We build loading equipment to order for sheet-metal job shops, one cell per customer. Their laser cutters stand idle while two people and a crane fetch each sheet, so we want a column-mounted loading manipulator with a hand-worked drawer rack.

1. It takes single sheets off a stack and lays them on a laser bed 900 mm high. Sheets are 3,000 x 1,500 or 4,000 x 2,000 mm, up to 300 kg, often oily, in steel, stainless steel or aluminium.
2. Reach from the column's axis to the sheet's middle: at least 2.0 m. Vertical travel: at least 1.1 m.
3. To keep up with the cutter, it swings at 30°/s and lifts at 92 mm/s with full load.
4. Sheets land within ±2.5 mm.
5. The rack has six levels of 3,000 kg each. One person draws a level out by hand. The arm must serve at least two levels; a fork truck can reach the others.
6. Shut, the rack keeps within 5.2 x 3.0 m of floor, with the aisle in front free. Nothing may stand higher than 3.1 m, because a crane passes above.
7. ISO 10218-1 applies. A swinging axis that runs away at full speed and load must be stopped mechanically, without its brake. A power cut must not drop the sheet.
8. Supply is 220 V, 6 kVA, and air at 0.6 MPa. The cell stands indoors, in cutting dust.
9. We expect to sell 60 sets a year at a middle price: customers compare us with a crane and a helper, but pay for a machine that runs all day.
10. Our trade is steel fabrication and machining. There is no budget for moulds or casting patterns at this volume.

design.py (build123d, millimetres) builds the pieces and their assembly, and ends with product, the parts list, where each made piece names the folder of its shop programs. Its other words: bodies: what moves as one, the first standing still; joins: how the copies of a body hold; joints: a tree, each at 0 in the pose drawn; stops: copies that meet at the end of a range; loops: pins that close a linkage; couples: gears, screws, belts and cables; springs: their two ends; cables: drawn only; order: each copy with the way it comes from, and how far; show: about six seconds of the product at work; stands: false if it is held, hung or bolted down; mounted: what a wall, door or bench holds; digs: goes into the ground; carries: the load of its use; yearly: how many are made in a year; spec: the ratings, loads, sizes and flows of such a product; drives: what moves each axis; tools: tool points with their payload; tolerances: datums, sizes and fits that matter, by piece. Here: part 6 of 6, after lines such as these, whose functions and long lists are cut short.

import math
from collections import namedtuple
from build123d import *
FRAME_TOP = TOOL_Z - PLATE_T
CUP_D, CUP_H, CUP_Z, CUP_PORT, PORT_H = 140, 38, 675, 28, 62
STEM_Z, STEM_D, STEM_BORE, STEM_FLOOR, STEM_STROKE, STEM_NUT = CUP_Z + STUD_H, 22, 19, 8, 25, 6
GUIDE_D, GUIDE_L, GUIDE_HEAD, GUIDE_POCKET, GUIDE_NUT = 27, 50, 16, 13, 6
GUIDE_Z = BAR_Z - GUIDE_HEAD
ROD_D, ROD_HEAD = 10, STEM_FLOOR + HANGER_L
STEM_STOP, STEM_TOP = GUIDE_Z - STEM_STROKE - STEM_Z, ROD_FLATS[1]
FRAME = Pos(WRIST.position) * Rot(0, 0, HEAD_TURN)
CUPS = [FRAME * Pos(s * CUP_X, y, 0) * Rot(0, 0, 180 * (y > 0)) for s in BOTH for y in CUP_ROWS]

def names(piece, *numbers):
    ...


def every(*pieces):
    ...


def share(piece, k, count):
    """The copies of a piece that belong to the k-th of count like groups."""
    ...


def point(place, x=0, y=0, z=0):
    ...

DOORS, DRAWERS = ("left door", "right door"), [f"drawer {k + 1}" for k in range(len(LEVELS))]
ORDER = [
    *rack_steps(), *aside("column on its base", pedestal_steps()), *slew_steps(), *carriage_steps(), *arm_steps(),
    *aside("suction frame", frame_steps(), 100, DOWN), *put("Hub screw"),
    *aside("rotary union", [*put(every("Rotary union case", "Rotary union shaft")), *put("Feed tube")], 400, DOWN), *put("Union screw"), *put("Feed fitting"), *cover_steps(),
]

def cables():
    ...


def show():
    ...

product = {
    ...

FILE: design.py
    "springs": [
        *[{"copy": f"Stem spring-{n}", "from": [f"stem {n}", point(cup, z=STEM_Z + STEM_STOP)], "to": ["suction frame", point(cup, z=GUIDE_Z + GUIDE_POCKET)]} for n, cup in enumerate(CUPS, 1)],
        *[{"copy": f"Hanger spring-{n}", "from": [f"stem {n}", point(cup, z=STEM_Z + STEM_FLOOR)], "to": [f"hanger {n}", point(cup, z=STEM_Z + ROD_HEAD)]} for n, cup in enumerate(CUPS, 1)],
    ],
    "drives": [
        {"joint": "slew", "by": ["Slew motor-1", "Slew rotor-1"], "rated": 1200, "peak": 2400, "speed": 30, "brake": True},
        {"joint": "lift", "by": ["Lift motor-1", "Lift rotor-1"], "rated": 6200, "peak": 9300, "speed": 92, "brake": True},  # the worm gearbox sets the peak
        {"joint": "elbow", "by": ["Elbow motor-1", "Elbow rotor-1"], "rated": 400, "peak": 1000, "speed": 30, "brake": True},
        {"joint": "wrist", "by": ["Wrist motor-1", "Wrist rotor-1"], "rated": 150, "peak": 450, "speed": 30, "brake": True},
    ],
    "tools": [{"on": "Hub plate-1", "at": point(FRAME, z=FRAME_TOP), "payload_kg": 300}],
    # The console (220 V, 6 kVA) holds the 32 A breaker and the RCD, the PLC, four servo drives with their overload trips, the fused
    # 24 V 10 A supply and a two-channel safety relay. The stop button, or the light curtain round the cell when somebody goes to the
    # rack, has the drives ramp down; the relay then takes their torque off and drops the four brakes, but leaves the vacuum on.
    # All enters at the base connector; console and light curtain stand apart and are left out
    # Earth, 6 mm2: connector, pedestal, column, power box; from there a core in each power lead earths its motor and link.
    # 220 V drives 1 and 2, 8 A (20 A peak): slew and lift motors, by the power trunk, the power box and their orange leads.
    # 220 V drives 3 and 4, 5 A (15 A peak): elbow and wrist motors, by the power trunk, the power box, the energy chain and the arm conduit.
    # 5 V from each drive: its absolute encoder, by the signal trunk, the junction box and a screened lead.
    # 24 V brake outputs, 0.9 A each: slew, lift, elbow and wrist brakes, by two cores of their power leads.
    # 24 V I/O board in the junction box, 2 A: four proximity switches, air pressure switch, oil pump and beacon by their own leads;
    # ejector valves, vacuum switches and sheet sensor by the manifold's bus node, through the arm conduit, the slip ring and the frame hose.
    # Air, 0.6 MPa: filter-regulator, energy chain, arm conduit, rotary union, frame hose, manifold, two ejectors with four cups each.
    "cables": cables(),
    "order": ORDER,
    "show": show(),
    "carries": [{"on": share("Drawer joist", 0, len(DRAWERS)), "newtons": 30000}],  # a full pack lies in the middle of its drawer
    "tolerances": {"together": [["Carriage plate", "Root flange"]]},  # their dowel holes are finished as a pair; each program makes its own
    "digs": names("Drop bolt"),  # they drop into holes drilled in the floor
    "stands": False,
    "mounted": every("Base plate", "Rack foot"),
    "spec": {
        "grams": 3000000,
        "volts": 220,
        "watts": 6000,
        # The cups work 0.6 to 0.8 bar below the room's pressure
        "flows": [{"of": "air", "bar": 0.6, "in": point(CUPS[0], y=CUP_PORT, z=CUP_Z + 16), "out": point(CUPS[0], y=CUP_PORT, z=CUP_Z + CUP_H + 2), "bore": 6}],
    },
}
